Our customers add metering to low-voltage switchboards already in service, where the busbars cannot be unbolted.
We need a split core current transformer that goes round an installed bar and feeds a standard 5 A meter.

1. Ratio 1000/5 A, 5 VA, class 0.5 to IEC 61869-2, at 50 Hz.
2. It takes one flat bar of 100 x 10 mm, or a pack 100 mm high and up to 50 mm across.
3. With the board isolated, the fitter opens and closes it by hand, without tools. Accuracy must return after each closing.
4. The bar alone carries it, upright or level. It must hold three times its own weight along the bar. A screwdriver is allowed for this.
5. Neighbouring phases stand 185 mm apart. Fixed on the largest pack, it may measure 180 mm across the pack, 240 mm along the bars' height and 65 mm along the run of the bar.
6. Mass at most 1.5 kg.
7. Highest voltage 720 V; test 3 kV for one minute between bar and secondary. Case to UL 94 V-0.
8. It runs continuously at 1000 A in dry indoor air up to 50 °C, and survives 100 kA for one second. The bar's supports take the forces.
9. Meter wires are 2.5 to 4 mm², bare or with M4 ring or fork lugs up to 9.5 mm wide. Terminals must be finger-safe (IP20) and sealable against tampering.
10. Volume: 20,000 a year.

We are a mid-sized instrument transformer maker with winding, machining, sheet metal and plastics departments, and regular suppliers of castings, extrusions, rubber, pressed and turned parts, printed prototypes, plating and standard hardware.

**Design reasoning**

**Two joints decide the accuracy**

The bar is a primary of one turn, so 1000 A to 5 A needs 200 secondary turns. An air-cored coil would be easy to open, but it cannot drive 5 VA into a meter. I need a steel core, and to pass an installed bar it must have two joints.

The burden is 5 VA / (5 A)² = 0.2 ohm. With 1.4 mm wire the winding is about 16.7 m long and 1.54 mm² in section: 0.19 ohm cold, about 0.225 warm. The core then has to induce about 2.1 V. A section of 12 x 18 mm gives 2.1 / (4.44 x 50 x 200 x 216e-6) = 0.22 T, far from saturation. The ring weighs about 0.82 kg. Half as much steel again would add over 0.4 kg and break the 1.5 kg limit.

An air gap costs ampere-turns. At 0.22 T, two gaps of 0.02 mm take 0.22 / (4π x 10⁻⁷) x 0.04 mm = 7 A peak, 5 A r.m.s. That is 0.5% of the primary, mostly phase error, about 17 minutes of the 30 that class 0.5 allows. The steel's own magnetising current comes on top and has to be worked out from the strip's curve, down to 5% of the primary. Two gaps of 0.1 mm would take 25 A, or 2.5%, and fail. So 0.02 mm is my limit for each joint, and moulded plastic must not set the gap.

**Where to cut, and how to open**

Cutting the ring halfway down its legs gives two equal halves, but leaves legs under 70 mm long, too short for these 78 mm coils. All 200 turns would go on the closed end in four layers. The case would grow from 34 to about 40 mm thick, and the winding would fill the space that the terminals' tags need. I cut near one end instead. The long U carries 100 turns on each leg, in series, and a short closing core sits in a yoke that pulls off. No wire crosses the split.

A hinged yoke would leave fewer loose parts. But the face near the hinge would land first and slide under load as the yoke turned. A straight pull brings both ground faces together squarely.

The core is wound from grain-oriented strip, annealed, bonded, cut and ground, so the grain follows the flux round the corners. The two parts stay paired.

**Steel meets before plastic**

The closing core floats. The U's ends stand 1 mm beyond the case, and the core faces meet about 2 mm before the case shoulders do. The rest of the travel squeezes two bowed leaves of 301 stainless strip, 0.3 x 18 mm, behind the closing core. I estimate 38 N on the joints together once the yoke has settled back by the holes' play; this is to be tested. With the yoke off, the leaves hold the closing core against ribs, so it stays in.

Four tongues, 24 mm long, guide the yoke with 0.2 mm of play a side. At each leg a lap 4.5 mm long enters with them and covers the split between bar and core.

Two 4 mm cross screws pin yoke to tongues. They fit beside the closing core because its outer corners have a radius of 17 mm, which leaves about 2 mm to the core's epoxy coat. Knurled thumb nuts hold them. Posts on the tongues take the nuts' clamping, so tightening does not collapse the hollow yoke.

**Holding on to the bar**

The window is 80 x 120 mm. Around the largest pack that leaves 15 mm at each side and 10 mm at each end, enough for bars that are not centred. Eight bosses on each face take M4 screws that press on the bar through plastic pads. Threaded inserts would mean sixteen in every unit, though only ten screws are supplied. A standard nut dropped into a keyed pocket gives a steel thread only where it is used.

At 0.2 N m a screw presses with about 0.2 / (0.2 x 0.004) = 250 N. On the yoke's boss this pulls 21.4 mm from the case's middle, while the pinned walls lie 15.6 mm from it. The nearer wall takes 250 x 37 / 31.2 = 296 N, or 148 N at each hole, and the leaves add about 10 N. On 4 x 1.8 mm of plain shank that is 22 MPa in the polycarbonate. Whether it bears this for years when warm has to be worked out from the grade's creep curves; if not, the walls must be thicker at the pins.

**Case, coils and terminals**

The coil, bobbin and tape are 28.7 mm thick in a 29.2 mm cavity. With the walls and a raised border the case is 34 mm thick, and 144 x 179 mm in plan. It is PC V0. At 20,000 a year moulding is the obvious process, and each shell has a lip on one side of its rim and a rebate on the other, so that turned over it is its own other half. One tool makes both body shells and a second makes both yoke shells. The screw holes in the bosses open through the floor, so neither tool needs slides. The halves are welded ultrasonically; screws would add pieces and put metal inside the insulation.

The bobbins are PBT-GF30, moulded with two side cores. Silicone cushions, cut on a steel-rule die, grip the core at each bobbin end and take up its tolerance. Polyester tape covers each winding and runs 12 mm past both its ends.

The terminals are tinned brass bridges from a progressive die. Notched legs lock into the wall as the shells close, and each terminal traps a standard M4 nut. A clear PC cover snaps between two rails and has a lug for a sealing wire. The cross screws are cold headed with rolled threads, the thumb nuts turned from free-cutting brass, and the pads moulded in PA6-GF30. Screws, nuts and washers for terminals and clamps are bought.

**Assembly**

Wind and tape the coils, and tape the U's back. Slide a cushion, a coil and a second cushion on each leg, and lay the set in a body shell. Join the leads, set in the nuts and terminals, check ratio and polarity, and weld on the second shell. Lay the closing core and leaves in a yoke shell and weld on its mate. Push on the yoke, pin it, then fit terminal screws, cover and label. The clamp kit is packed loose.

**Check against the brief**

1. Ratio: met by 200 turns. Class 0.5 at 5 VA: to be tested; it depends on the 0.02 mm joints.
2. Bars: met, with a clear window of 80 x 120 mm.
3. Opening by hand: met, with two thumb nuts and two cross screws, as long as no clamp screw on the yoke is tight. Keeping metal out of the board: missed. These are four loose parts that can fall into it, the price of a straight pull, and metal left among the bars can short them. Each needs a nylon cord to the yoke that lets it turn. The swivel on each knob, the anchor on the yoke and a length that lets the screw come right out have to be worked out. Accuracy after reopening: to be tested. The bare ground faces must be wiped and oiled.
4. Grip: missed, because nothing keeps the clamp screws at 0.2 N m, and a screwdriver's full torque can crack a boss. At 0.2 N m I expect creep to halve the thrust to about 120 N. One opposed pair with friction of 0.25 then holds 60 N along the bar against three times the weight, 3 x 1.41 x 9.81 = 41 N; this is to be tested. On a level bar the case can tip about one pair, so the number of pairs it needs is still to be settled. The heads must fit only a supplied key that slips at 0.2 N m. How it slips, and how it turns in the 185 - 162 = 23 mm between neighbours clamped on the largest packs, have to be worked out. Its limit and the bosses' strength are then to be tested.
5. Size: met. With clamps on the largest pack it is 162 mm across, 212 mm high and 56 mm along the bar, against 180, 240 and 65 mm. Screw heads project past the case there.
6. Mass: met, by the model's volumes. The core's 0.82 kg, 0.23 of winding, about 0.24 of mouldings and 0.06 of small parts make 1.35 kg, and the ten clamps add 0.06 kg.
7. V-0 case: open until the grades are chosen. Their UL listings must give V-0 at 2 mm for the shells and 1.2 mm for the clear cover. 3 kV: to be tested. The weak place is the boss openings, which leave about 7 mm of path to the taped coils.
8. Heat: 25 x 0.225 = 5.6 W, for an estimated 25 K rise; to be tested. Fault: to be tested. I expect saturation to hold the secondary near 150 A, about 100 A/mm² in the wire.
9. Wires: met; the terminals open past the 2.3 mm of a 4 mm² wire, which is bent into an eye when bare, and a 9.5 mm lug lies on a 9.6 mm flat. Sealing: met, by a wire through the cover's lug and both rails. IP20: to be tested, with cover on and wires in their entries. There is no shorting link, so the fitter must bridge the secondary before disconnecting the meter. Left open it can give a dangerous shock, so the label must call for shorting terminals beside the meter, within reach while the bars are live, and forbid opening the cover until the board is isolated. I still have to ask whether the customers will fit such terminals.
10. Volume: the processes suit it, but capacity isn't shown. Each year takes 40,000 each of body shells, yoke shells and coils; their cycle times must be set against the departments' hours.

The model still lacks the label's print, the nylon cords, and the clamp screws' new heads with their slipping key.

design.py (build123d, millimetres) builds the pieces and their assembly, and ends with product, the parts list, where each made piece names the folder of its shop programs. Its other words: bodies: what moves as one, the first standing still; joins: how the copies of a body hold; joints: a tree, each at 0 in the pose drawn; after: joints that move first; holds_by: the pair that keeps a setting, or hand, or load; lifted: off the floor for this move; flexible: thin and springy; stops: copies that meet at the end of a range; followers: pushed along until they touch; springs: their two ends; order: each copy with the way it comes from, and how far; show: about six seconds of the product at work; comes_out: pulls right out; beside: lies by the product; in_place: wound, tied or threaded where it sits; limbs: a latch, tab or flap that bends as part of its piece; yearly: how many are made in a year; spec: the ratings, loads, sizes and flows of such a product; tools: tool points with their payload; harnesses: wires and cables with their ends, holds and runs, cut to length.

FILE: design.py
from math import atan, cos, degrees, isclose, radians, sin, tan

from build123d import *


# Case. A shell's z = 0 is the weld seam; turned over, a shell is its own other half.
WINDOW_X, WINDOW_Y = 40, 60  # from the window's middle; it takes bars to 100 x 10
LEG, LIMB, YOKE = 32, 27, 32
SIDE, TOP, BOTTOM = WINDOW_X + LEG, WINDOW_Y + LIMB, -WINDOW_Y - YOKE
HALF, CORNER_R, WINDOW_R, EDGE_R = 17, 6, 0.5, 0.8
WALL, ROOT_R = 2, 0.5
BORDER_H, BORDER_OUT, BORDER_IN = 0.4, 2, 3
FACE = HALF - BORDER_H
FLOOR = FACE - WALL
DRAFT, RIB_DRAFT, SHUT_OFF = 1, 0.5, 3
SNUG, FIT, PLAY = 0.1, 0.2, 0.3
STEP_W, STEP_H, STEP_PLAY = 1, 1.2, 0.1  # stepped weld seam
DIRECTOR_W, DIRECTOR_H, DIRECTOR_FLANK = 0.5, 0.3, 35  # energy director on the lip; it melts into the other shell

# Raised frames for the polarity marks of primary and secondary
P_FRAME, S_FRAME, S_FRAME_X, FRAME_INSET, FRAME_W, FRAME_H = (11, 7.5), (8, 6), 20.5, 6.5, 1, 0.3

# Bosses of the bar clamp; each pocket keys an ISO 4032 M4 nut by four flats
BOSS_W, BOSS_D, BOSS_H, BOSS_BACK, BOSS_PITCH = 12.6, 8.6, 9, 8, 39
POCKET_W, POCKET_D, POCKET_FLOOR = 7.1, 3.3, 0.7
ARCH_W, CLAMP_AXIS = 4.4, 4.8
GUSSET_T, LEG_GUSSET, END_GUSSET = 2.2, 14.5, 6.3
MID = HALF + BOSS_H

# Cut core, 12 x 18, and its cradle, which takes 0.4 more build, 0.5 more width and 0.8 more window
CORE_T, CORE_W, CORE_R, CORE_PLAY, CORE_PROUD = 12, 18, 5, 0.8, 1
LEG_X = WINDOW_X + LEG / 2
CORE_TOP, CORE_BOTTOM, CORE_CUT = 64, -71, -WINDOW_Y - CORE_PROUD  # inner faces, and the ground joint
CORE_FLOAT = 2  # how far closing pushes the closing core back
CORE_COAT = 0.2  # epoxy on the closing core, but for its ground faces, insulates it from the cross screws
RIB_T, RIB_TIP, CRADLE = 1.3, 6.2, CORE_W / 2 + CORE_COAT + PLAY
CORE_RUN = CRADLE + FIT  # the widest closing core, coated, still floats between the yoke's ribs
LIP_TIP, LIP_LEAD, GUIDE_T = 1.5, 1, 1.5
BOSS_RIB_X = (BOSS_W - RIB_T) / 2  # under the flanks of an end boss
LIMB_RIB_X, YOKE_RIB_XS = 36, (BOSS_RIB_X, 32)
TAPE_T, CORE_WRAP_L = 0.25, 66

# Bobbin and coil
TURNS, WIRE, COIL_L, COIL_T = 100, 1.4, 78, 3
TUBE_W, TUBE_H, TUBE_R, BORE_PLAY = 22.2, 16.2, 1.5, 1
FLANGE_W, FLANGE_H, FLANGE_R = TUBE_W + 2 * COIL_T, TUBE_H + 2 * COIL_T, TUBE_R + COIL_T
BOBBIN_L, FLANGE_T, LEAD_SLOT, LEAD_Z = 104, 1.5, 2.6, 4
COIL_WRAP_L = 102  # four layers; they run on over the outer flanges, as a barrier under the bosses' slots

# A rubber cushion at each bobbin end grips the core; the shells squeeze it and so take up the cradle's play
CUSHION_W, CUSHION_T, CUSHION_R, CUSHION_GAP, CUSHION_SQUEEZE = 22, 3, 0.5, 11, 0.8
CUSHION_Y = BOBBIN_L / 2 - PLAY + CUSHION_T / 2
LEG_RIB_Y = (BOBBIN_L + RIB_T) / 2 + CUSHION_T + FIT

# Yoke joint: M4 cross screws pin the yoke to the body's tongues
THREAD, PITCH = 4, 0.7
PIN_X, PIN_Y, PIN_HOLE, PIN_L, PIN_THREAD, PIN_ROOT_R = 63.5, -76.5, 4.3, 40, 7, 0.2
NUT_SINK = 0.7  # clears the thread's run-out, so that the plain shank can bear in both yoke walls
KNOB_D, KNOB_H, KNOB_EDGE, RECESS_D, RECESS_H = 11.5, 6, 0.5, 6.5, 1.5  # the fine knurls are drawn smooth
TONGUE_W, TONGUE_L, TONGUE_T, TONGUE_R, TONGUE_TOP = 20.3, 24, 3, 4, FLOOR - FIT
WEB_X, POST_X, POST_L, POST_R = 67.3, PIN_X, 9, 1.5  # a tongue's edge web, and its post under the thumb nut, clear of the largest core
TONGUE_X = SIDE - WALL - PLAY - TONGUE_W / 2
LAP_X, LAP_T, LAP_L, LAP_R = 46.8, 2.2, 4.5, 1  # a welded wall that laps the split between bar and core
GUIDE_Y = -WINDOW_Y - LAP_L - SNUG - GUIDE_T / 2

# Bowed leaf behind the closing core
LEAF_T, LEAF_R, LEAF_CROWN, LEAF_TOE, LEAF_X = 0.3, 2, 6, 2, 21.8
LEAF_SLOPE, LEAF_TOE_UP, LEAF_FREE = 25, 15, 10
LEAF_Y = CORE_BOTTOM - CORE_T
LEAF_H = LEAF_Y - (BOTTOM + WALL) - CORE_W / 2 * tan(radians(DRAFT))
LEAF_ARM = (LEAF_H - LEAF_T - (2 * LEAF_R + LEAF_T) * (1 - cos(radians(LEAF_SLOPE)))) / sin(radians(LEAF_SLOPE))
FENCE_L = 5

# Terminal block: M4 screws in trapped nuts, for lugs to 9.5 wide or an eye of wire to 4 mm2
RAIL_L, RAIL_H, CREST_L, CREST_H, RAIL_IN = 58, 4.8, 27.5, 7.3, 13
SEAT = TOP + 0.5  # the floor between the rails
TERMINAL_X, CONTACT_Y = 17.8, TOP + 5  # a lug's barrel and sleeve pass over the rail
CHEEK_H = 3  # ribs that trap a terminal's nut
STRIP_T, STRIP_W, STRIP_R, FLAT_L, NECK_W, NECK_L = 1.2, 10, 1.2, 9.6, 5, 2.8
TAG_L, TAG_R, EYE_D, EYE_DROP, SCREW_HOLE = 4.7, 0.3, 1.8, 2, 4.3
TAG_X = FLAT_L / 2 + STRIP_R + STRIP_T
TAG_DROP = CONTACT_Y - (SEAT + TOP - WALL - NECK_L) / 2

# Cover
HOOD_W, HOOD_H, HOOD_CHAMFER, BRIDGE_H, COVER_T = 21, 17.5, 4, 9, 1.2
COVER_HALF = RAIL_IN - FIT
COVER_Y = SEAT + COVER_HALF * tan(radians(RIB_DRAFT))
ENTRY_W, ENTRY_AXIS = 10, 8
LUG_W, LUG_H, LUG_T, LUG_SIDE, LUG_HOLE = 9, 6, 2, 75, 2
SEAL_W, SEAL_H = 2, 1.2  # the seal wire runs through the lug and back through both rails
BARB_W, BARB_OUT, BARB_TIP, BARB_BACK, BARB_L = 9, 0.9, 1.4, 0.6, 2.4  # ramps of 33 degrees on and 56 off
SLIT_W, SLIT_L, SLIT_PITCH = 2.2, 4, 12

LABEL_L, LABEL_W, LABEL_T, LABEL_R, LABEL_Y = 45, 22, 0.1, 1, 5  # drawn flat; the film follows both drafted walls

# Clamp kit, supplied loose
KITS, CLAMP_NUT_AT = 10, 46
CLAMP_L = 50  # long enough to reach a single bar in the window's middle
SHOE_D, SHOE_T, HUB_D, HUB_H = 13.5, 2, 7.5, 7
HUB_BORE, HUB_GRIP, HUB_FLOOR = 4.3, 3.8, 3  # three flats hold the pad on the M4 tip, which turns on the floor

# Standard sizes, M4: ISO 7045 and DIN 7985 heads, ISO 4032 nuts, ISO 7089 and DIN 127 washers
HEAD_D, HEAD_H, NUT_AF, NUT_H, TERMINAL_SCREW_L = 8, 3.1, 7, 3.2, 10
HEAD_R, CROSS_L, CROSS_W, CROSS_DEEP = 1.5, 4, 1, 1.8  # the cross recess has straight wings
WASHER, LOCK_WASHER = (4.3, 9, 0.8), (4.1, 7.6, 0.9)  # the lock washer lies pressed flat, its split closed

BOTH = (-1, 1)
ON_BASE = (Align.CENTER, Align.MIN)
STANDING = (Align.CENTER, Align.CENTER, Align.MIN)
HANGING = (Align.CENTER, Align.CENTER, Align.MAX)


def arch(width, axis):
    """A round-topped opening on y = 0, flared to leave its mould."""
    foot = width / 2 + axis * tan(radians(SHUT_OFF))
    with BuildSketch() as opening:
        with BuildLine():
            Polyline((-width / 2, axis), (-foot, 0), (foot, 0), (width / 2, axis))
            CenterArc((0, axis), width / 2, 0, 180)
        make_face()
    return opening.sketch


def core_ring(grow=0):
    width, height = 2 * LEG_X - CORE_T, CORE_TOP - CORE_BOTTOM
    with BuildSketch() as ring:
        with Locations((0, CORE_BOTTOM + height / 2)):
            for out, mode in ((CORE_T + grow, Mode.ADD), (-grow, Mode.SUBTRACT)):
                RectangleRounded(width + 2 * out, height + 2 * out, CORE_R + out, mode=mode)
    return ring.sketch


def body_outline(inset=0):
    with BuildSketch() as outline:
        with Locations((0, -WINDOW_Y + inset)):
            Rectangle(2 * (SIDE - inset), TOP + WINDOW_Y - 2 * inset, align=ON_BASE)
        fillet(outline.vertices().group_by(Axis.Y)[-1], CORNER_R - inset)
        with Locations((0, -WINDOW_Y)):
            RectangleRounded(2 * (WINDOW_X + inset), 4 * WINDOW_Y + 2 * inset, WINDOW_R + inset, mode=Mode.SUBTRACT)
    return outline.sketch


def yoke_outline(inset=0):
    with BuildSketch() as outline:
        with Locations((0, BOTTOM + inset)):
            Rectangle(2 * (SIDE - inset), YOKE - 2 * inset, align=ON_BASE)
        fillet(outline.vertices().group_by(Axis.Y)[0], CORNER_R - inset)
    return outline.sketch


# A boss's x points away from the window
LEG_BOSSES = [Location((s * (WINDOW_X + BOSS_BACK), n * BOSS_PITCH, FACE), 90 - 90 * s) for s in BOTH for n in (-1, 0, 1)]
YOKE_BOSS, LIMB_BOSS = [Location((0, s * (WINDOW_Y + BOSS_BACK), FACE), 90 * s) for s in BOTH]
PINS = [(s * PIN_X, PIN_Y) for s in BOTH]


def boss(gusset):
    height = BOSS_H + BORDER_H
    lean = height * tan(radians(SHUT_OFF))
    with BuildPart() as block:
        with BuildSketch():
            with Locations([(gusset / 2, s * (BOSS_W - GUSSET_T) / 2) for s in BOTH]):
                Rectangle(gusset + WALL, GUSSET_T)
        extrude(amount=height, taper=SHUT_OFF)
        with BuildSketch(Plane.XZ):
            Polygon((0, 0), (gusset, 0), (BOSS_D / 2 - lean, height), (0, height), align=None)
        extrude(amount=BOSS_W, both=True, mode=Mode.INTERSECT)
        with BuildSketch():
            Rectangle(BOSS_D, BOSS_W)
        extrude(amount=height, taper=SHUT_OFF)
        with BuildPart(mode=Mode.SUBTRACT):  # the pocket ends in a vee
            with BuildSketch(Plane.XY.offset(POCKET_FLOOR)):
                Rectangle(POCKET_D, POCKET_W)
            extrude(amount=height, taper=-RIB_DRAFT)
            with BuildSketch(Plane.YZ):
                with Locations((0, POCKET_FLOOR + height)):
                    RegularPolygon(height, 6, rotation=90)
            extrude(amount=BOSS_D, both=True, mode=Mode.INTERSECT)
    return block.part


def boss_arches():
    """The screw's way through a boss: open into the case on each side of the nut's seat."""
    crown = CLAMP_AXIS + ARCH_W / 2 + FIT
    with BuildPart() as way:
        extrude(Plane.YZ * Pos(0, -WALL) * arch(ARCH_W, CLAMP_AXIS + WALL), BOSS_D / 2, both=True)
        with BuildSketch(Plane.XY.offset(crown)):
            Rectangle(POCKET_D, BOSS_W)
        extrude(amount=-crown - WALL, taper=SHUT_OFF, mode=Mode.SUBTRACT)
    return way.part


def frames(places, size):
    with BuildPart() as relief:
        with BuildSketch(Plane.XY.offset(FACE)):
            with Locations(places):
                RectangleRounded(*size, FRAME_W / 2)
                Rectangle(*(side - 2 * FRAME_W for side in size), mode=Mode.SUBTRACT)
        extrude(amount=FRAME_H)
    return relief.part


def case_half(outline):
    """A solid half case with its raised borders."""
    with BuildPart() as half:
        extrude(outline(), HALF, taper=DRAFT)
        fillet(half.edges().group_by(Axis.Z)[-1], EDGE_R)
        with BuildSketch(Plane.XY.offset(FACE)):
            with Locations((0, (TOP + BOTTOM) / 2)):
                RectangleRounded(2 * (SIDE - BORDER_OUT), TOP - BOTTOM - 2 * BORDER_OUT, CORNER_R - BORDER_OUT)
            RectangleRounded(2 * (WINDOW_X + BORDER_IN), 2 * (WINDOW_Y + BORDER_IN), WALL, mode=Mode.SUBTRACT)
        extrude(amount=BORDER_H, mode=Mode.SUBTRACT)
    return half.part


def half_rim(outline, side, outer, inner):
    """The band between two insets of an outline, on the left (-1) or the right (1)."""
    with BuildSketch() as band:
        add(outline(outer))
        add(outline(inner), mode=Mode.SUBTRACT)
        with Locations((side * SIDE + PLAY, 0)):
            Rectangle(2 * SIDE, 4 * TOP, mode=Mode.INTERSECT)
    return band.sketch


def director(root, depth):
    """An energy director that hangs from depth below the seam."""
    return mirror(extrude(root, DIRECTOR_H, taper=DIRECTOR_FLANK, mode=Mode.PRIVATE), Plane.XY.offset(-depth / 2), mode=Mode.PRIVATE)


def hollowed(form, outline, bosses):
    """Cores a half case out; its rim has a lip on the right and a rebate on the left."""
    with BuildPart() as shell:
        add(form)
        with BuildPart(mode=Mode.SUBTRACT) as room:
            extrude(outline(WALL), FLOOR, taper=DRAFT)
            fillet(room.edges().group_by(Axis.Z)[-1], ROOT_R)
        extrude(half_rim(outline, -1, STEP_W - STEP_PLAY, WALL + PLAY), STEP_H, mode=Mode.SUBTRACT)
        extrude(half_rim(outline, 1, STEP_W, WALL), -STEP_H)
        add(director(half_rim(outline, 1, (STEP_W + WALL - DIRECTOR_W) / 2, (STEP_W + WALL + DIRECTOR_W) / 2), STEP_H))
        arches = boss_arches()
        with Locations(bosses):
            add(arches, mode=Mode.SUBTRACT)
        with BuildSketch():
            with Locations(PINS):
                Circle(PIN_HOLE / 2 + FACE * tan(radians(RIB_DRAFT)))
        extrude(amount=HALF, taper=RIB_DRAFT, mode=Mode.SUBTRACT)
    return shell.part


def body_form():
    """The outside of a body shell: bosses, and the blocks for terminal rail, tongues and laps."""
    leg_boss, end_boss = boss(LEG_GUSSET), boss(END_GUSSET)
    with BuildPart() as form:
        add(case_half(body_outline))
        with Locations(LEG_BOSSES):
            add(leg_boss)
        add(LIMB_BOSS * end_boss)
        add(frames([(0, TOP - FRAME_INSET)], P_FRAME))
        add(frames([(s * S_FRAME_X, TOP - FRAME_INSET) for s in BOTH], S_FRAME))
        for length, height in ((RAIL_L, RAIL_H), (CREST_L, CREST_H)):
            with BuildSketch():
                with Locations((0, TOP)):
                    Rectangle(length, 2 * height)
            extrude(amount=RAIL_IN + WALL, taper=SHUT_OFF)
        with BuildSketch():
            with Locations([(s * TONGUE_X, -WINDOW_Y) for s in BOTH]):
                RectangleRounded(TONGUE_W, 2 * TONGUE_L, TONGUE_R)
        extrude(amount=TONGUE_TOP, taper=SHUT_OFF)
        with BuildSketch():
            with Locations([(s * (LAP_X + LAP_T), -WINDOW_Y) for s in BOTH]):
                RectangleRounded(2 * LAP_T, 2 * LAP_L, LAP_R)
        extrude(amount=TONGUE_TOP, taper=SHUT_OFF)
        tips = form.edges().filter_by(Axis.X).filter_by_position(Axis.Y, BOTTOM, PIN_Y)
        with Locations([tip.center() for tip in tips.group_by(Axis.Z)[-1]]):  # lead-in
            Box(TONGUE_W, TONGUE_T / 2, TONGUE_T / 2, rotation=(45, 0, 0), mode=Mode.SUBTRACT)
    return form.part


def ribs(places, length, width, tip=RIB_TIP, root=FLOOR):
    """Ribs that rise from a shell's floor and stop short of the seam, where the leads pass."""
    with BuildPart() as row:
        with BuildSketch(Plane.XY.offset(root)):
            with Locations(places):
                Rectangle(length, width)
        extrude(amount=tip - root, taper=RIB_DRAFT)
    return row.part


def make_body_shell():
    with BuildPart() as shell:
        add(hollowed(body_form(), body_outline, LEG_BOSSES + [LIMB_BOSS]))
        with BuildSketch():  # room under the rail
            with Locations((0, SEAT)):
                Rectangle(2 * SIDE, LIMB, align=ON_BASE)
        extrude(amount=RAIL_IN, taper=RIB_DRAFT, mode=Mode.SUBTRACT)
        with BuildSketch():  # room under the tongues; webs and posts meet those of the other shell
            with Locations((0, BOTTOM)):
                Rectangle(2 * WEB_X, YOKE, align=ON_BASE)
                Rectangle(2 * (LAP_X + LAP_T), YOKE, align=ON_BASE, mode=Mode.SUBTRACT)
                Rectangle(2 * SIDE, PIN_Y - BOTTOM, align=ON_BASE)
            with Locations([(s * (POST_X + POST_L / 2), PIN_Y) for s in BOTH]):
                RectangleRounded(POST_L, POST_L, POST_R, mode=Mode.SUBTRACT)
        extrude(amount=TONGUE_TOP - TONGUE_T, taper=RIB_DRAFT, mode=Mode.SUBTRACT)
        with BuildSketch(mode=Mode.PRIVATE) as lap_weld:
            with Locations((LAP_X + LAP_T / 2, ROOT_R - WINDOW_Y - LAP_L)):
                Rectangle(DIRECTOR_W, LAP_L + STEP_W, align=ON_BASE)
        add(director(lap_weld.sketch, 0))
        add(ribs([(s * LEG_X, t * LEG_RIB_Y) for s in BOTH for t in BOTH], LEG - WALL, RIB_T))
        add(ribs([(s * LIMB_RIB_X, WINDOW_Y + LIMB / 2) for s in BOTH], RIB_T, LIMB - WALL))
        extrude(Pos(0, -CORE_PLAY) * core_ring(CORE_PLAY), CRADLE, both=True, mode=Mode.SUBTRACT)  # the core's back bears on the ribs
        add(ribs([(s * BOSS_RIB_X, WINDOW_Y + LIMB / 2) for s in BOTH], RIB_T, LIMB - WALL, CRADLE + 2 * TAPE_T))
        for x in (-TERMINAL_X, TERMINAL_X):  # the nut's cheeks and stop; notches for the screw and the terminal's necks
            add(ribs([(x + s * (NUT_AF + WALL) / 2, TOP + CHEEK_H / 2) for s in BOTH], WALL + SNUG, CHEEK_H, 0, RAIL_IN))
            add(ribs([(x, TOP + CHEEK_H / 2)], RIB_T, CHEEK_H, POCKET_W / 2 / cos(radians(30)), RAIL_IN))
            with Locations((x, TOP)):
                Cylinder(SCREW_HOLE / 2 + FIT, 3 * WALL, rotation=(90, 0, 0), mode=Mode.SUBTRACT)
                with GridLocations(2 * TAG_X - STRIP_T, 0, 2, 1):
                    Box(STRIP_T + 2 * SNUG, 3 * WALL, NECK_W + 2 * SNUG, mode=Mode.SUBTRACT)
        with Locations((0, COVER_Y, RAIL_IN)):  # recess for the cover's barb, and the seal wire's eye
            for size in ((BARB_W + 2 * PLAY, BARB_L, BARB_OUT), (SEAL_W, SEAL_H, WALL)):
                Box(*size, align=(*ON_BASE, Align.MIN), mode=Mode.SUBTRACT)
    return shell.part


def yoke_form():
    with BuildPart() as form:
        add(case_half(yoke_outline))
        add(YOKE_BOSS * boss(END_GUSSET))
        add(frames([(0, BOTTOM + FRAME_INSET)], P_FRAME))
    return form.part


def yoke_mouths():
    """The openings that guide the tongues and laps."""
    with BuildPart() as mouths:
        with BuildSketch() as plan:
            with Locations((0, -WINDOW_Y)):
                Rectangle(2 * (TONGUE_X + FIT) + TONGUE_W, 4 * WALL)
                Rectangle(2 * (LAP_X - FIT), 4 * WALL, mode=Mode.SUBTRACT)
        extrude(amount=FLOOR, taper=SHUT_OFF)
        extrude(plan.sketch, -STEP_H - DIRECTOR_H)
    return mouths.part


def make_yoke_shell():
    with BuildPart() as shell:
        add(hollowed(yoke_form(), yoke_outline, [YOKE_BOSS]))
        add(yoke_mouths(), mode=Mode.SUBTRACT)
        rib_xs = [s * x for s in BOTH for x in YOKE_RIB_XS]
        add(ribs([(x, BOTTOM + YOKE / 2) for x in rib_xs], RIB_T, YOKE - WALL, LIP_TIP))
        lips = CORE_BOTTOM + CORE_FLOAT + CORE_W / 2 * tan(radians(DRAFT))
        with BuildSketch():  # the core's run, which ends at lips
            add(yoke_outline(WALL))
            with Locations((0, lips)):
                Rectangle(2 * SIDE, YOKE, align=ON_BASE, mode=Mode.SUBTRACT)
        extrude(amount=CORE_RUN, taper=DRAFT, mode=Mode.SUBTRACT)
        with BuildSketch(Plane.YZ):  # the lips' lead-in
            with Locations((lips, LIP_TIP)):
                RegularPolygon(LIP_LEAD, 4)
        extrude(amount=WINDOW_X, both=True, mode=Mode.SUBTRACT)
        with BuildPart():  # guides between the core's legs keep it clear of the laps
            add(ribs([(s * (YOKE_RIB_XS[1] + LEG_X) / 2, GUIDE_Y) for s in BOTH], LEG_X - YOKE_RIB_XS[1], GUIDE_T))
            extrude(Pos(0, CORE_FLOAT) * core_ring(CORE_COAT + FIT), HALF, mode=Mode.SUBTRACT)
        add(ribs([(2 * n * LEAF_X, BOTTOM + (WALL + FENCE_L) / 2) for n in (-1, 0, 1)], RIB_T, FENCE_L))  # fences for the leaves
    return shell.part


def core_half(keep, stock=0):
    """One side of the wound ring, with stock on its cut faces."""
    with BuildPart() as half:
        extrude(core_ring(), CORE_W / 2, both=True)
        split(bisect_by=Plane((0, CORE_CUT - keep * stock, 0), z_dir=(0, keep, 0)))
    return half.part


def make_u_core():
    return core_half(1)


def make_closing_core():
    return core_half(-1)


def sleeve(width, height, radius, thickness, length):
    """A layer wound about y on a former of width x height."""
    with BuildPart() as layer:
        with BuildSketch(Plane.XZ):
            RectangleRounded(width + 2 * thickness, height + 2 * thickness, radius + thickness)
            if radius:
                RectangleRounded(width, height, radius, mode=Mode.SUBTRACT)
            else:
                Rectangle(width, height, mode=Mode.SUBTRACT)
        extrude(amount=length / 2, both=True)
    return layer.part


def make_core_wrap():
    return sleeve(CORE_T, CORE_W, 0, TAPE_T, CORE_WRAP_L)


def make_coil():
    return sleeve(TUBE_W, TUBE_H, TUBE_R, COIL_T, COIL_L)


def make_coil_wrap():
    return sleeve(FLANGE_W, FLANGE_H, FLANGE_R, TAPE_T, COIL_WRAP_L)


def bobbin_bore():
    """Half the bore, narrowing from the -y end to the middle."""
    wider = BORE_PLAY + BOBBIN_L * tan(radians(RIB_DRAFT))
    with BuildPart() as bore:
        with BuildSketch(Plane.XZ.offset(BOBBIN_L / 2)):
            Rectangle(CORE_W + wider, CORE_T + wider)
        extrude(amount=-BOBBIN_L / 2, taper=RIB_DRAFT)
    return bore.part


def make_bobbin():
    bore = bobbin_bore()
    with BuildPart() as bobbin:
        with BuildSketch():
            with Locations([(0, s * pitch / 2) for s in BOTH for pitch in (COIL_L + FLANGE_T, COIL_WRAP_L - FLANGE_T)]):
                Rectangle(FLANGE_W, FLANGE_T)
        extrude(amount=FLANGE_H / 2, taper=RIB_DRAFT)
        fillet(bobbin.edges().group_by(Axis.Z)[-1].filter_by(Axis.Y), FLANGE_R)
        with BuildSketch(Plane.XY.offset(FLANGE_H / 2)):  # start and finish each have a slot of their own
            with GridLocations(2 * LEAD_Z, 0, 2, 1):
                Rectangle(LEAD_SLOT, BOBBIN_L)
        extrude(amount=-FLANGE_H / 2, taper=DRAFT, mode=Mode.SUBTRACT)
        with BuildPart() as tube:
            with BuildSketch():
                Rectangle(TUBE_W, BOBBIN_L)
            extrude(amount=TUBE_H / 2, taper=RIB_DRAFT)
            fillet(tube.edges().group_by(Axis.Z)[-1].filter_by(Axis.Y), TUBE_R)
        mirror(about=Plane.XY)
        with PolarLocations(0, 2):
            add(bore, mode=Mode.SUBTRACT)
    return bobbin.part


def make_core_cushion():
    with BuildPart() as cushion:
        with BuildSketch() as outline:
            Rectangle(CUSHION_W, 2 * (FLOOR + CUSHION_SQUEEZE))
            Rectangle(CORE_T, CORE_W, mode=Mode.SUBTRACT)
            with Locations((CUSHION_W / 2, 0)):  # open where the leads pass
                Rectangle(CUSHION_W, CUSHION_GAP, mode=Mode.SUBTRACT)
            fillet(outline.vertices(), CUSHION_R)
        extrude(amount=CUSHION_T / 2, both=True)
    return cushion.part


def make_core_spring():
    """As fitted: the crown's outer face lies on z = 0 and the feet stand LEAF_H above it."""
    mean = LEAF_R + LEAF_T / 2
    with BuildPart() as leaf:
        with BuildLine(Plane.XZ):
            crown = Line((0, LEAF_T / 2), (LEAF_CROWN / 2, LEAF_T / 2))
            shoulder = JernArc(crown @ 1, (1, 0), mean, LEAF_SLOPE)
            arm = Line(shoulder @ 1, shoulder @ 1 + (shoulder % 1) * LEAF_ARM)
            foot = JernArc(arm @ 1, arm % 1, mean, -LEAF_SLOPE - LEAF_TOE_UP)
            Line(foot @ 1, foot @ 1 + (foot % 1) * LEAF_TOE)
        with BuildSketch(Plane.YZ):
            Rectangle(CORE_W, LEAF_T, align=ON_BASE)
        sweep()
        mirror(about=Plane.YZ)
    return leaf.part


def make_terminal():
    """A bridge whose contact face is z = 0; its notched legs grip the case's wall and end in pierced solder tags."""
    with BuildPart() as terminal:
        with BuildSketch(Plane.XZ):
            for inset, mode in ((0, Mode.ADD), (STRIP_T, Mode.SUBTRACT)):
                with Locations((0, inset)):
                    RectangleRounded(2 * (TAG_X - inset), 4 * TAG_L, STRIP_R + STRIP_T - inset, align=ON_BASE, mode=mode)
            Rectangle(2 * TAG_X, TAG_DROP + TAG_L, align=ON_BASE, mode=Mode.INTERSECT)
        extrude(amount=STRIP_W / 2, both=True)
        with Locations([(0, s * (NECK_W + STRIP_W) / 2, TAG_DROP) for s in BOTH]):
            Box(2 * TAG_X, STRIP_W, NECK_L, align=HANGING, mode=Mode.SUBTRACT)
        fillet(terminal.edges().filter_by(Axis.X).filter_by(lambda edge: isclose(edge.length, STRIP_T)), TAG_R)
        Hole(SCREW_HOLE / 2)
        with Locations((0, 0, TAG_DROP + EYE_DROP)):
            Cylinder(EYE_D / 2, 2 * TAG_X, rotation=(0, 90, 0), mode=Mode.SUBTRACT)
    return terminal.part


def cover_form(inset=0):
    """Two eight-sided hoods and the bridge between them, solid, the mouth on z = 0."""
    with BuildPart() as form:
        with BuildSketch() as hoods:
            with GridLocations(2 * TERMINAL_X, 0, 2, 1):
                Rectangle(HOOD_W - 2 * inset, 2 * (COVER_HALF - inset))
            chamfer(hoods.vertices(), HOOD_CHAMFER - inset / 2)
        extrude(amount=HOOD_H - inset, taper=DRAFT)
        fillet(form.edges().group_by(Axis.Z)[-1], ROOT_R if inset else COVER_T)
        with BuildSketch():
            Rectangle(2 * TERMINAL_X, 2 * (COVER_HALF - inset))
        extrude(amount=BRIDGE_H - inset, taper=DRAFT)
    return form.part


def cover_openings():
    entry = arch(ENTRY_W, ENTRY_AXIS)
    with BuildPart() as openings:
        with BuildSketch(Plane.XZ):  # wire entries, on the rear face
            with GridLocations(2 * TERMINAL_X, 0, 2, 1):
                add(entry)
        extrude(amount=-HALF)
        with BuildSketch():  # slits that free the two snap arms, each with a strip of the bridge's roof
            with GridLocations(SLIT_PITCH, 2 * COVER_HALF, 2, 2):
                Rectangle(SLIT_W, 2 * SLIT_L)
        extrude(amount=BRIDGE_H, taper=SHUT_OFF)
        with BuildSketch(Plane.XZ):  # notches over the nuts' cheeks and the seal wire
            with GridLocations(2 * TERMINAL_X, 0, 2, 1):
                Trapezoid(NUT_AF + 2 * (WALL + FIT + PLAY), TOP + CHEEK_H + PLAY - COVER_Y, 90 - SHUT_OFF, align=ON_BASE)
            Trapezoid(SEAL_W + PLAY, SEAL_H, 90 - SHUT_OFF, align=ON_BASE)
        extrude(amount=HALF, both=True)
    return openings.part


def make_cover():
    with BuildPart() as cover:
        add(cover_form())
        add(cover_form(COVER_T), mode=Mode.SUBTRACT)
        with BuildSketch(Plane.YZ):  # barbs
            with Locations((COVER_HALF, 0)):
                Polygon((-PLAY, 0), (0, 0), (BARB_OUT, BARB_TIP), (BARB_OUT, BARB_L - BARB_BACK), (0, BARB_L), (-PLAY, BARB_L), align=None)
            mirror(about=Plane.YZ)
        extrude(amount=BARB_W / 2, both=True)
        add(cover_openings(), mode=Mode.SUBTRACT)
        with BuildPart():  # sealing lug
            with BuildSketch(Plane.XY.offset(BRIDGE_H)):
                Rectangle(LUG_W, LUG_T)
            extrude(amount=LUG_H, taper=DRAFT)
            with BuildSketch(Plane.XZ):
                with Locations((0, BRIDGE_H + LUG_H / 2)):
                    Trapezoid(LUG_W, LUG_H, LUG_SIDE)
                    Circle(LUG_HOLE / 2, mode=Mode.SUBTRACT)
            extrude(amount=LUG_T, both=True, mode=Mode.INTERSECT)
    return cover.part


def make_cross_screw():
    with BuildPart() as screw:
        Cylinder(KNOB_D / 2, KNOB_H, align=STANDING)  # knurled
        fillet(screw.edges().filter_by(GeomType.CIRCLE), KNOB_EDGE)
        Cylinder(THREAD / 2, PIN_L, align=HANGING)
        fillet(screw.edges().filter_by(GeomType.CIRCLE).group_by(Axis.Z)[1].sort_by(SortBy.RADIUS)[0], PIN_ROOT_R)
        chamfer(screw.edges().sort_by(Axis.Z)[0], KNOB_EDGE)
    return screw.part


def make_thumb_nut():
    with BuildPart() as nut:
        Cylinder(KNOB_D / 2, KNOB_H, align=STANDING)  # knurled
        chamfer(nut.edges().filter_by(GeomType.CIRCLE), KNOB_EDGE)
        with Locations((0, 0, KNOB_H)):
            CounterBoreHole(THREAD / 2, RECESS_D / 2, RECESS_H)
        chamfer(nut.edges().group_by(Axis.Z)[0].sort_by(SortBy.RADIUS)[0], NUT_SINK)
    return nut.part


def make_label():
    with BuildPart() as label:
        with BuildSketch():
            RectangleRounded(LABEL_W, LABEL_L, LABEL_R)
        extrude(amount=LABEL_T)
    return label.part


def make_clamp_pad():
    with BuildPart() as pad:
        Cylinder(SHOE_D / 2, SHOE_T, align=STANDING)
        with BuildSketch():
            Circle(HUB_D / 2)
        extrude(amount=HUB_H, taper=DRAFT)
        fillet(pad.edges().filter_by(GeomType.CIRCLE).filter_by_position(Axis.Z, SHOE_T / 2, 2 * HUB_H), KNOB_EDGE)
        with BuildSketch(Plane.XY.offset(HUB_H)):
            Circle(HUB_BORE / 2)
            RegularPolygon(HUB_GRIP / 2, 3, major_radius=False, mode=Mode.INTERSECT)
        extrude(amount=HUB_FLOOR - HUB_H, taper=RIB_DRAFT, mode=Mode.SUBTRACT)
    return pad.part


def make_pan_screw(length):
    with BuildPart() as screw:
        Cylinder(HEAD_D / 2, HEAD_H, align=STANDING)
        fillet(screw.edges().sort_by(Axis.Z)[-1], HEAD_R)
        Cylinder(THREAD / 2, length, align=HANGING)
        fillet(screw.edges().filter_by(GeomType.CIRCLE).group_by(Axis.Z)[1].sort_by(SortBy.RADIUS)[0], PIN_ROOT_R)
        chamfer(screw.edges().sort_by(Axis.Z)[0], KNOB_EDGE)
        with Locations([Location((0, 0, HEAD_H), angle) for angle in (0, 90)]):
            Box(CROSS_L, CROSS_W, CROSS_DEEP, align=HANGING, mode=Mode.SUBTRACT)
    return screw.part


def make_nut():
    with BuildPart() as nut:
        with BuildSketch():
            RegularPolygon(NUT_AF / 2, 6, major_radius=False)
            Circle(THREAD / 2, mode=Mode.SUBTRACT)
        extrude(amount=NUT_H)
    return nut.part


def make_washer(bore, outside, thickness):
    with BuildPart() as washer:
        Cylinder(outside / 2, thickness, align=STANDING)
        Hole(bore / 2)
    return washer.part


# Places in the product
CASE = Pos(0, 0, MID)
HALVES = [CASE * Rot(0, 180, 0), CASE]
LEGS = [CASE * Pos(s * LEG_X, 0) * Rot(0, 90, 0) for s in BOTH]
CUSHIONS = [CASE * Location((s * LEG_X, t * CUSHION_Y), 90 - 90 * s) * Rot(90, 0, 0) for t in (1, -1) for s in BOTH]
TERMINALS = [CASE * Pos(s * TERMINAL_X, CONTACT_Y) * Rot(-90, 0, 0) for s in BOTH]
KIT_X, KIT_PITCH, PAD_PITCH = -160, 9, 14
SAG = degrees(atan((HEAD_D - NUT_AF) / 2 / CLAMP_NUT_AT))
LOOSE_SCREWS = [Pos(KIT_X, BOTTOM + n * KIT_PITCH, HEAD_D / 2) * Rot(0, 0, turn) * Pos(CLAMP_L + PITCH, 0) * Rot(0, 90 - SAG, 0)
                for turn in (0, 180) for n in range(KITS // 2)]
LOOSE_PADS = [Pos(KIT_X, BOTTOM + KITS / 2 * KIT_PITCH + PAD_PITCH) * place for place in GridLocations(PAD_PITCH, PAD_PITCH, KITS // 2, 2)]

if __name__ == "__main__":
    body_shell, yoke_shell, core_spring = make_body_shell(), make_yoke_shell(), make_core_spring()
    bobbin, coil, coil_wrap, terminal = make_bobbin(), make_coil(), make_coil_wrap(), make_terminal()
    cushion, cross_screw, thumb_nut = make_core_cushion(), make_cross_screw(), make_thumb_nut()
    washer, lock_washer, terminal_screw = make_washer(*WASHER), make_washer(*LOCK_WASHER), make_pan_screw(TERMINAL_SCREW_L)
    clamp_screw, nut, clamp_pad = make_pan_screw(CLAMP_L), make_nut(), make_clamp_pad()
    assembly = Compound(children=[
        *[place * body_shell for place in HALVES],  # Body shell
        *[place * yoke_shell for place in HALVES],  # Yoke shell
        CASE * make_u_core(),  # U core-1
        CASE * make_closing_core(),  # Closing core-1
        CASE * Location((0, CORE_TOP + CORE_T / 2), 90) * make_core_wrap(),  # Core wrap-1
        *[CASE * Pos(s * LEAF_X, LEAF_Y) * Rot(90, 0, 0) * core_spring for s in BOTH],  # Core spring
        *[place * bobbin for place in LEGS],  # Bobbin
        *[place * coil for place in LEGS],  # Coil
        *[place * coil_wrap for place in LEGS],  # Coil wrap
        *[place * cushion for place in CUSHIONS],  # Core cushion
        *[place * Rot(180, 0, 0) * terminal for place in TERMINALS],  # Terminal
        *[place * Location((0, 0, -STRIP_T - NUT_H), 90) * nut for place in TERMINALS],  # Terminal nut
        *[place * washer for place in TERMINALS],  # Washer
        *[place * Pos(0, 0, WASHER[2]) * lock_washer for place in TERMINALS],  # Lock washer
        *[place * Pos(0, 0, WASHER[2] + LOCK_WASHER[2]) * terminal_screw for place in TERMINALS],  # Terminal screw
        CASE * Pos(0, COVER_Y) * Rot(-90, 0, 0) * make_cover(),  # Terminal cover-1
        *[Pos(x, y, MID - FACE) * Rot(180, 0, 0) * cross_screw for x, y in PINS],  # Cross screw
        *[Pos(x, y, MID + FACE) * thumb_nut for x, y in PINS],  # Thumb nut
        CASE * Pos(SIDE, LABEL_Y) * Rot(0, 90, 0) * make_label(),  # Label-1
        *[place * clamp_screw for place in LOOSE_SCREWS],  # Clamp screw
        *[place * Location((0, 0, -CLAMP_NUT_AT), 90) * nut for place in LOOSE_SCREWS],  # Clamp nut
        *[place * clamp_pad for place in LOOSE_PADS],  # Clamp pad
    ])


def copies(name, count=2):
    return [f"{name}-{n + 1}" for n in range(count)]


# Secondary circuit: S1, left coil's start, splice of the two finishes, right coil's start, S2
LEAD_X, LEAD_GAP = LEG_X + (TUBE_H + COIL_T) / 2, 1.4  # the gap is from the core to a wire's middle
TAG_Y, LINK_Y, LINK_TAPE_X = CONTACT_Y - TAG_DROP - EYE_DROP, CORE_TOP + CORE_T + LEAD_GAP, 28


def coil_end(s, up):
    return {"on": copies("Coil")[s > 0], "by": "lead", "at": [s * LEAD_X, COIL_L / 2, MID + up * LEAD_Z], "out": [0, 1, 0]}


def tag_end(s):
    return {"on": copies("Terminal")[s > 0], "by": "solder", "at": [s * (TERMINAL_X + TAG_X), TAG_Y, MID], "out": [s, 0, 0]}


def splice_end(s):
    return {"by": "splice", "at": [0, LINK_Y + LEAD_GAP, MID - LEAD_Z], "along": [s, 0, 0]}


def back_tape(s):
    return {"by": "tape", "on": "Core wrap-1", "at": [s * LINK_TAPE_X, LINK_Y, MID - LEAD_Z], "along": [1, 0, 0]}


def corner_tape(s, up):
    """Holds a lead on the core's corner."""
    reach = (CORE_R + CORE_T + LEAD_GAP) * cos(radians(45))
    at = [s * (LEG_X - CORE_T / 2 - CORE_R + reach), CORE_TOP - CORE_R + reach, MID + up * LEAD_Z]
    return {"by": "tape", "on": "U core-1", "at": at, "along": [-s, 1, 0]}


CREAM = "#dfe0c6 plastic"
UP, DOWN, BACK, FRONT = [0, 0, 1], [0, 0, -1], [0, 1, 0], [0, -1, 0]
NUT_OFF, PIN_OUT, YOKE_OFF, TERMINAL_OPEN = 11 * 360, PIN_L + 2, TONGUE_L + 16, 13 * 360
NUT_AWAY = NUT_OFF + round(PIN_OUT / PITCH) * 360
NUTS_OFF = {"nut 1": NUT_OFF, "nut 2": NUT_OFF}
NUTS_AWAY = dict.fromkeys(NUTS_OFF, NUT_AWAY)
COVER_OFF, ARM_BEND, ARM_Y, ARM_H = 20, 8, COVER_HALF - COVER_T / 2, BRIDGE_H - COVER_T - FIT
ARMS_IN = {"snap arm 1": ARM_BEND, "snap arm 2": ARM_BEND}
PINS_OUT = {"pin 1": PIN_OUT, "pin 2": PIN_OUT}
CLAMP_N, CLAMP_Z = 250, MID + FACE + CLAMP_AXIS  # a clamp screw's thrust when tightened to 0.2 N m (creep halves it), and its height

product = {
    "name": "Split core current transformer",
    "yearly": 20000,
    "pieces": {
        "Body shell": {"folder": "body_shell", "material": "PC V0", "finish": CREAM},
        "Yoke shell": {"folder": "yoke_shell", "material": "PC V0", "finish": CREAM},
        "U core": {"folder": "u_core", "material": "grain-oriented electrical steel", "finish": "steel"},
        "Closing core": {"folder": "closing_core", "material": "grain-oriented electrical steel", "finish": "grey epoxy"},
        "Core wrap": {"folder": "core_wrap", "material": "insulation winding", "finish": "yellow plastic"},  # both wraps are polyester tape
        "Core spring": {"folder": "core_spring", "material": "stainless spring steel 301", "finish": "stainless steel", "flexible": True},
        "Bobbin": {"folder": "bobbin", "material": "PBT-GF30 V0", "finish": "black plastic"},
        "Coil": {"folder": "coil", "material": "copper winding", "finish": "copper"},
        "Coil wrap": {"folder": "coil_wrap", "material": "insulation winding", "finish": "yellow plastic"},
        "Core cushion": {"folder": "core_cushion", "material": "silicone", "finish": "grey rubber"},
        "Terminal": {"folder": "terminal", "material": "brass C260", "finish": "tin"},
        "Terminal cover": {"folder": "cover", "material": "PC V0", "finish": "clear"},
        "Cross screw": {"folder": "cross_screw", "material": "cold-heading steel C10C", "finish": "nickel",
                        "threads": [{"male": True, "d": THREAD, "pitch": PITCH, "from": [0, 0, PIN_THREAD - PIN_L], "to": [0, 0, -PIN_L]}]},
        "Thumb nut": {"folder": "thumb_nut", "material": "brass C360", "finish": "nickel",
                      "threads": [{"male": False, "d": THREAD, "pitch": PITCH, "from": [0, 0, NUT_SINK], "to": [0, 0, KNOB_H - RECESS_H]}]},
        "Label": {"folder": "label", "material": "polyester film", "finish": "#b4b4b8 plastic"},
        "Clamp pad": {"folder": "clamp_pad", "material": "PA6-GF30 V0", "finish": CREAM},
        "Terminal screw": {"bought": f"ISO7045 M4x{TERMINAL_SCREW_L}"},
        "Terminal nut": {"bought": "ISO4032 M4", "material": "zinc steel", "finish": "yellow zinc steel"},
        "Washer": {"bought": "ISO7089 M4"},
        "Lock washer": {"bought": "spring lock washer M4, DIN 127 B, 4.1 x 7.6 x 0.9", "material": "zinc steel", "finish": "zinc steel", "grams": 0.2},
        "Clamp screw": {"bought": f"pan head screw DIN 7985 M4 x {CLAMP_L}", "material": "zinc steel", "finish": "yellow zinc steel", "grams": 4.8,
                        "threads": [{"male": True, "d": THREAD, "pitch": PITCH, "from": [0, 0, 0], "to": [0, 0, -CLAMP_L]}]},
        "Clamp nut": {"bought": "ISO4032 M4", "material": "zinc steel", "finish": "yellow zinc steel"},
    },
    "bodies": {
        "body": copies("Body shell"),
        "yoke": copies("Yoke shell") + copies("Core spring"),
        "closing core": ["Closing core-1"],
        "cover": ["Terminal cover-1"],
        **{f"pin {n}": [f"Cross screw-{n}"] for n in (1, 2)},
        **{f"nut {n}": [f"Thumb nut-{n}"] for n in (1, 2)},
        **{f"terminal screw {n}": [f"Terminal screw-{n}"] for n in (1, 2)},
    },
    "joins": [
        [*copies("Body shell"), "weld"], [*copies("Yoke shell"), "weld"], ["Core wrap-1", "U core-1", "glue"],
        *[[f"Coil-{n}", f"Bobbin-{n}", "glue"] for n in (1, 2)],
        *[[f"Coil wrap-{n}", f"Coil-{n}", "glue"] for n in (1, 2)],
        *[["Label-1", shell, "glue"] for shell in copies("Body shell")],
    ],
    "joints": [
        *[{"name": f"pin {n}", "type": "slide", "on": "body", "moves": f"pin {n}", "at": [x, y, MID], "axis": DOWN,
           "range": [0, PIN_OUT], "after": {f"nut {n}": NUT_AWAY}, "comes_out": True, "lifted": True,
           "holds_by": [f"Cross screw-{n}", "Yoke shell-1"]} for n, (x, y) in enumerate(PINS, 1)],
        *[{"name": f"nut {n}", "type": "screw", "on": f"pin {n}", "moves": f"nut {n}", "at": [x, y, MID + FACE], "axis": UP,
           "pitch": PITCH, "range": [0, NUT_AWAY], "comes_out": True} for n, (x, y) in enumerate(PINS, 1)],
        {"name": "yoke", "type": "slide", "on": "body", "moves": "yoke", "at": [0, -WINDOW_Y, MID], "axis": FRONT,
         "range": [0, YOKE_OFF], "after": NUTS_AWAY | PINS_OUT, "comes_out": True},
        {"name": "float", "type": "slide", "on": "yoke", "moves": "closing core", "at": [0, LEAF_Y, MID], "axis": BACK, "range": [0, CORE_FLOAT]},
        {"name": "cover", "type": "slide", "on": "body", "moves": "cover", "at": [0, COVER_Y, MID], "axis": BACK,
         "range": [0, COVER_OFF], "after": ARMS_IN, "comes_out": True, "holds_by": ["Terminal cover-1", "Body shell-2"]},
        *[{"name": f"terminal screw {n}", "type": "screw", "on": "body", "moves": f"terminal screw {n}", "at": list(place.position),
           "axis": BACK, "pitch": PITCH, "range": [0, TERMINAL_OPEN], "after": ARMS_IN | {"cover": COVER_OFF}, "comes_out": True}
          for n, place in enumerate(TERMINALS, 1)],
    ],
    # An arm's strip of roof bends with it, and a pull on the cover cams it in: nobody presses it
    "limbs": [{"name": arm, "of": "Terminal cover-1", "at": [0, COVER_Y + ARM_H, MID - s * ARM_Y], "axis": [-s, 0, 0], "range": [0, ARM_BEND],
               "box": [[-SLIT_PITCH / 2, s * ARM_Y - WALL, -PLAY], [SLIT_PITCH / 2, s * ARM_Y + WALL, ARM_H]]} for s, arm in zip(BOTH, ARMS_IN)],
    "followers": [{"joint": "float", "between": ["Closing core-1", "U core-1"], "toward": 1}],
    "stops": [{"joint": "yoke", "at": 0, "between": ["Yoke shell-2", "Body shell-2"]},
              {"joint": "cover", "at": 0, "between": ["Terminal cover-1", "Body shell-2"]},
              {"joint": "float", "at": CORE_FLOAT, "between": ["Closing core-1", "Yoke shell-1"]}],
    # A leaf bears on the yoke with both feet; "from" is the point midway between them
    "springs": [{"copy": leaf, "from": ["yoke", [s * LEAF_X, LEAF_Y - LEAF_H, MID]], "to": ["closing core", [s * LEAF_X, LEAF_Y, MID]]}
                for s, leaf in zip(BOTH, copies("Core spring"))],
    # Each lead is the winding's own tail in PTFE sleeving, and the splice is sleeved too.
    # A start is hooked through its tag and soldered on the bench, before the terminal goes into the plastic
    "harnesses": [
        *[{"name": f"S{n} lead", "after": "Terminal-2", "ends": {"coil": coil_end(s, 1), "tag": tag_end(s)},
           "holds": {"corner": corner_tape(s, 1)}, "runs": [["coil", 36, "corner", 36, "tag"]],
           "wires": [[f"S{n}", "coil.1", "tag.1", f"1.5 mm2 PTFE {colour}", 5]]} for n, s, colour in ((1, -1, "red"), (2, 1, "black"))],
        *[{"name": f"Link {n}", "after": "Terminal-2", "ends": {"coil": coil_end(s, -1), "splice": splice_end(s) | {"mates": f"Link {3 - n}.splice"}},
           "holds": {"corner": corner_tape(s, -1), "back": back_tape(s)}, "runs": [["coil", 36, "corner", 32, "back", 29, "splice"]],
           "wires": [["LINK", "coil.1", "splice.1", "1.5 mm2 PTFE white", 5]]} for n, s in enumerate(BOTH, 1)],
    ],
    "order": [
        {"put": ["Body shell-1"]},
        *[{"group": f"coil {n}", "steps": [{"put": [f"Bobbin-{n}"]}, {"put": [f"Coil-{n}"], "in_place": "wound"},
                                          {"put": [f"Coil wrap-{n}"], "in_place": "wound"}]} for n in (1, 2)],
        {"group": "wound core", "steps": [{"put": ["U core-1"]}, {"put": ["Core wrap-1"], "in_place": "wound"},
                                          *[{"put": put, "from": FRONT, "travel": 125} for put in
                                            (["Core cushion-1", "Core cushion-2"], ["@coil 1"], ["@coil 2"], ["Core cushion-3", "Core cushion-4"])]]},
        {"put": ["@wound core"], "from": UP, "travel": 30},
        *[{"put": copies(name), "from": UP, "travel": 25} for name in ("Terminal nut", "Terminal")],
        {"put": ["Body shell-2"], "from": UP, "travel": 30},
        # The leaves go in with the closing core at its lips, squeezed by 0.5 only
        {"group": "yoke", "steps": [{"put": ["Yoke shell-1"]}, {"put": ["Closing core-1"], "from": UP, "travel": 25},
                                    {"put": copies("Core spring"), "from": UP, "travel": 25}, {"put": ["Yoke shell-2"], "from": UP, "travel": 25}]},
        {"put": ["@yoke"], "from": FRONT, "travel": YOKE_OFF},
        {"put": copies("Cross screw"), "from": DOWN, "travel": 50},
        {"put": copies("Thumb nut"), "from": UP, "travel": 15},
        *[{"put": copies(name), "from": BACK, "travel": 15} for name in ("Washer", "Lock washer", "Terminal screw")],
        {"put": ["Terminal cover-1"], "from": BACK, "travel": 15},
        {"put": ["Label-1"], "from": [1, 0, 0], "travel": 10},
        *[{"group": f"clamp {n}", "steps": [{"put": [f"Clamp screw-{n}"]}, {"put": [f"Clamp nut-{n}"], "from": list(-Plane(place).z_dir), "travel": 10}]}
          for n, place in enumerate(LOOSE_SCREWS, 1)],
        {"put": [f"@clamp {n + 1}" for n in range(KITS)] + copies("Clamp pad", KITS), "from": UP, "travel": 20},
    ],
    "show": [
        {"move": NUTS_OFF, "seconds": 1},
        {"move": PINS_OUT | ARMS_IN | NUTS_AWAY, "seconds": 0.8},
        {"move": {"yoke": YOKE_OFF, "cover": COVER_OFF}, "seconds": 1.3},
        {"move": {"yoke": 0, "cover": 0}, "seconds": 1.3},
        {"move": dict.fromkeys(PINS_OUT | ARMS_IN, 0) | NUTS_OFF, "seconds": 0.8},
        {"move": dict.fromkeys(NUTS_OFF, 0), "seconds": 1},
    ],
    "beside": [copy for name in ("Clamp screw", "Clamp nut", "Clamp pad") for copy in copies(name, KITS)],
    "spec": {"volts": 720, "amps": 1000, "hz": 50, "ka": 100, "watts_lost": 5.6, "cooling": "AN", "ip": 20, "grams": 1250,
             # IP20 holds with the cover on and the meter's wires in their entries
             "loads": [{"on": "Body shell-2", "newtons": CLAMP_N, "way": [1, 0, 0], "at": [WINDOW_X + BOSS_BACK, 0, CLAMP_Z]},
                       {"on": "Yoke shell-2", "newtons": CLAMP_N, "way": FRONT, "at": [0, -WINDOW_Y - BOSS_BACK, CLAMP_Z]}],
             # The window is 80 x 120, not a slot for one 100 x 10 bar: the clamp screws take up the room
             "mates": [["Body shell-2", "CT window 100", [0, 0, MID + HALF], UP], ["Terminal nut-1", "M4"], ["Terminal nut-2", "M4"]],
             # Both nuts and cross screws free the yoke by hand; terminals and bar clamp take a screwdriver
             "swap": {"pull": FRONT, "grip": "Yoke shell-2", "release": "nut 1", "live": False, "tools": True}},
}
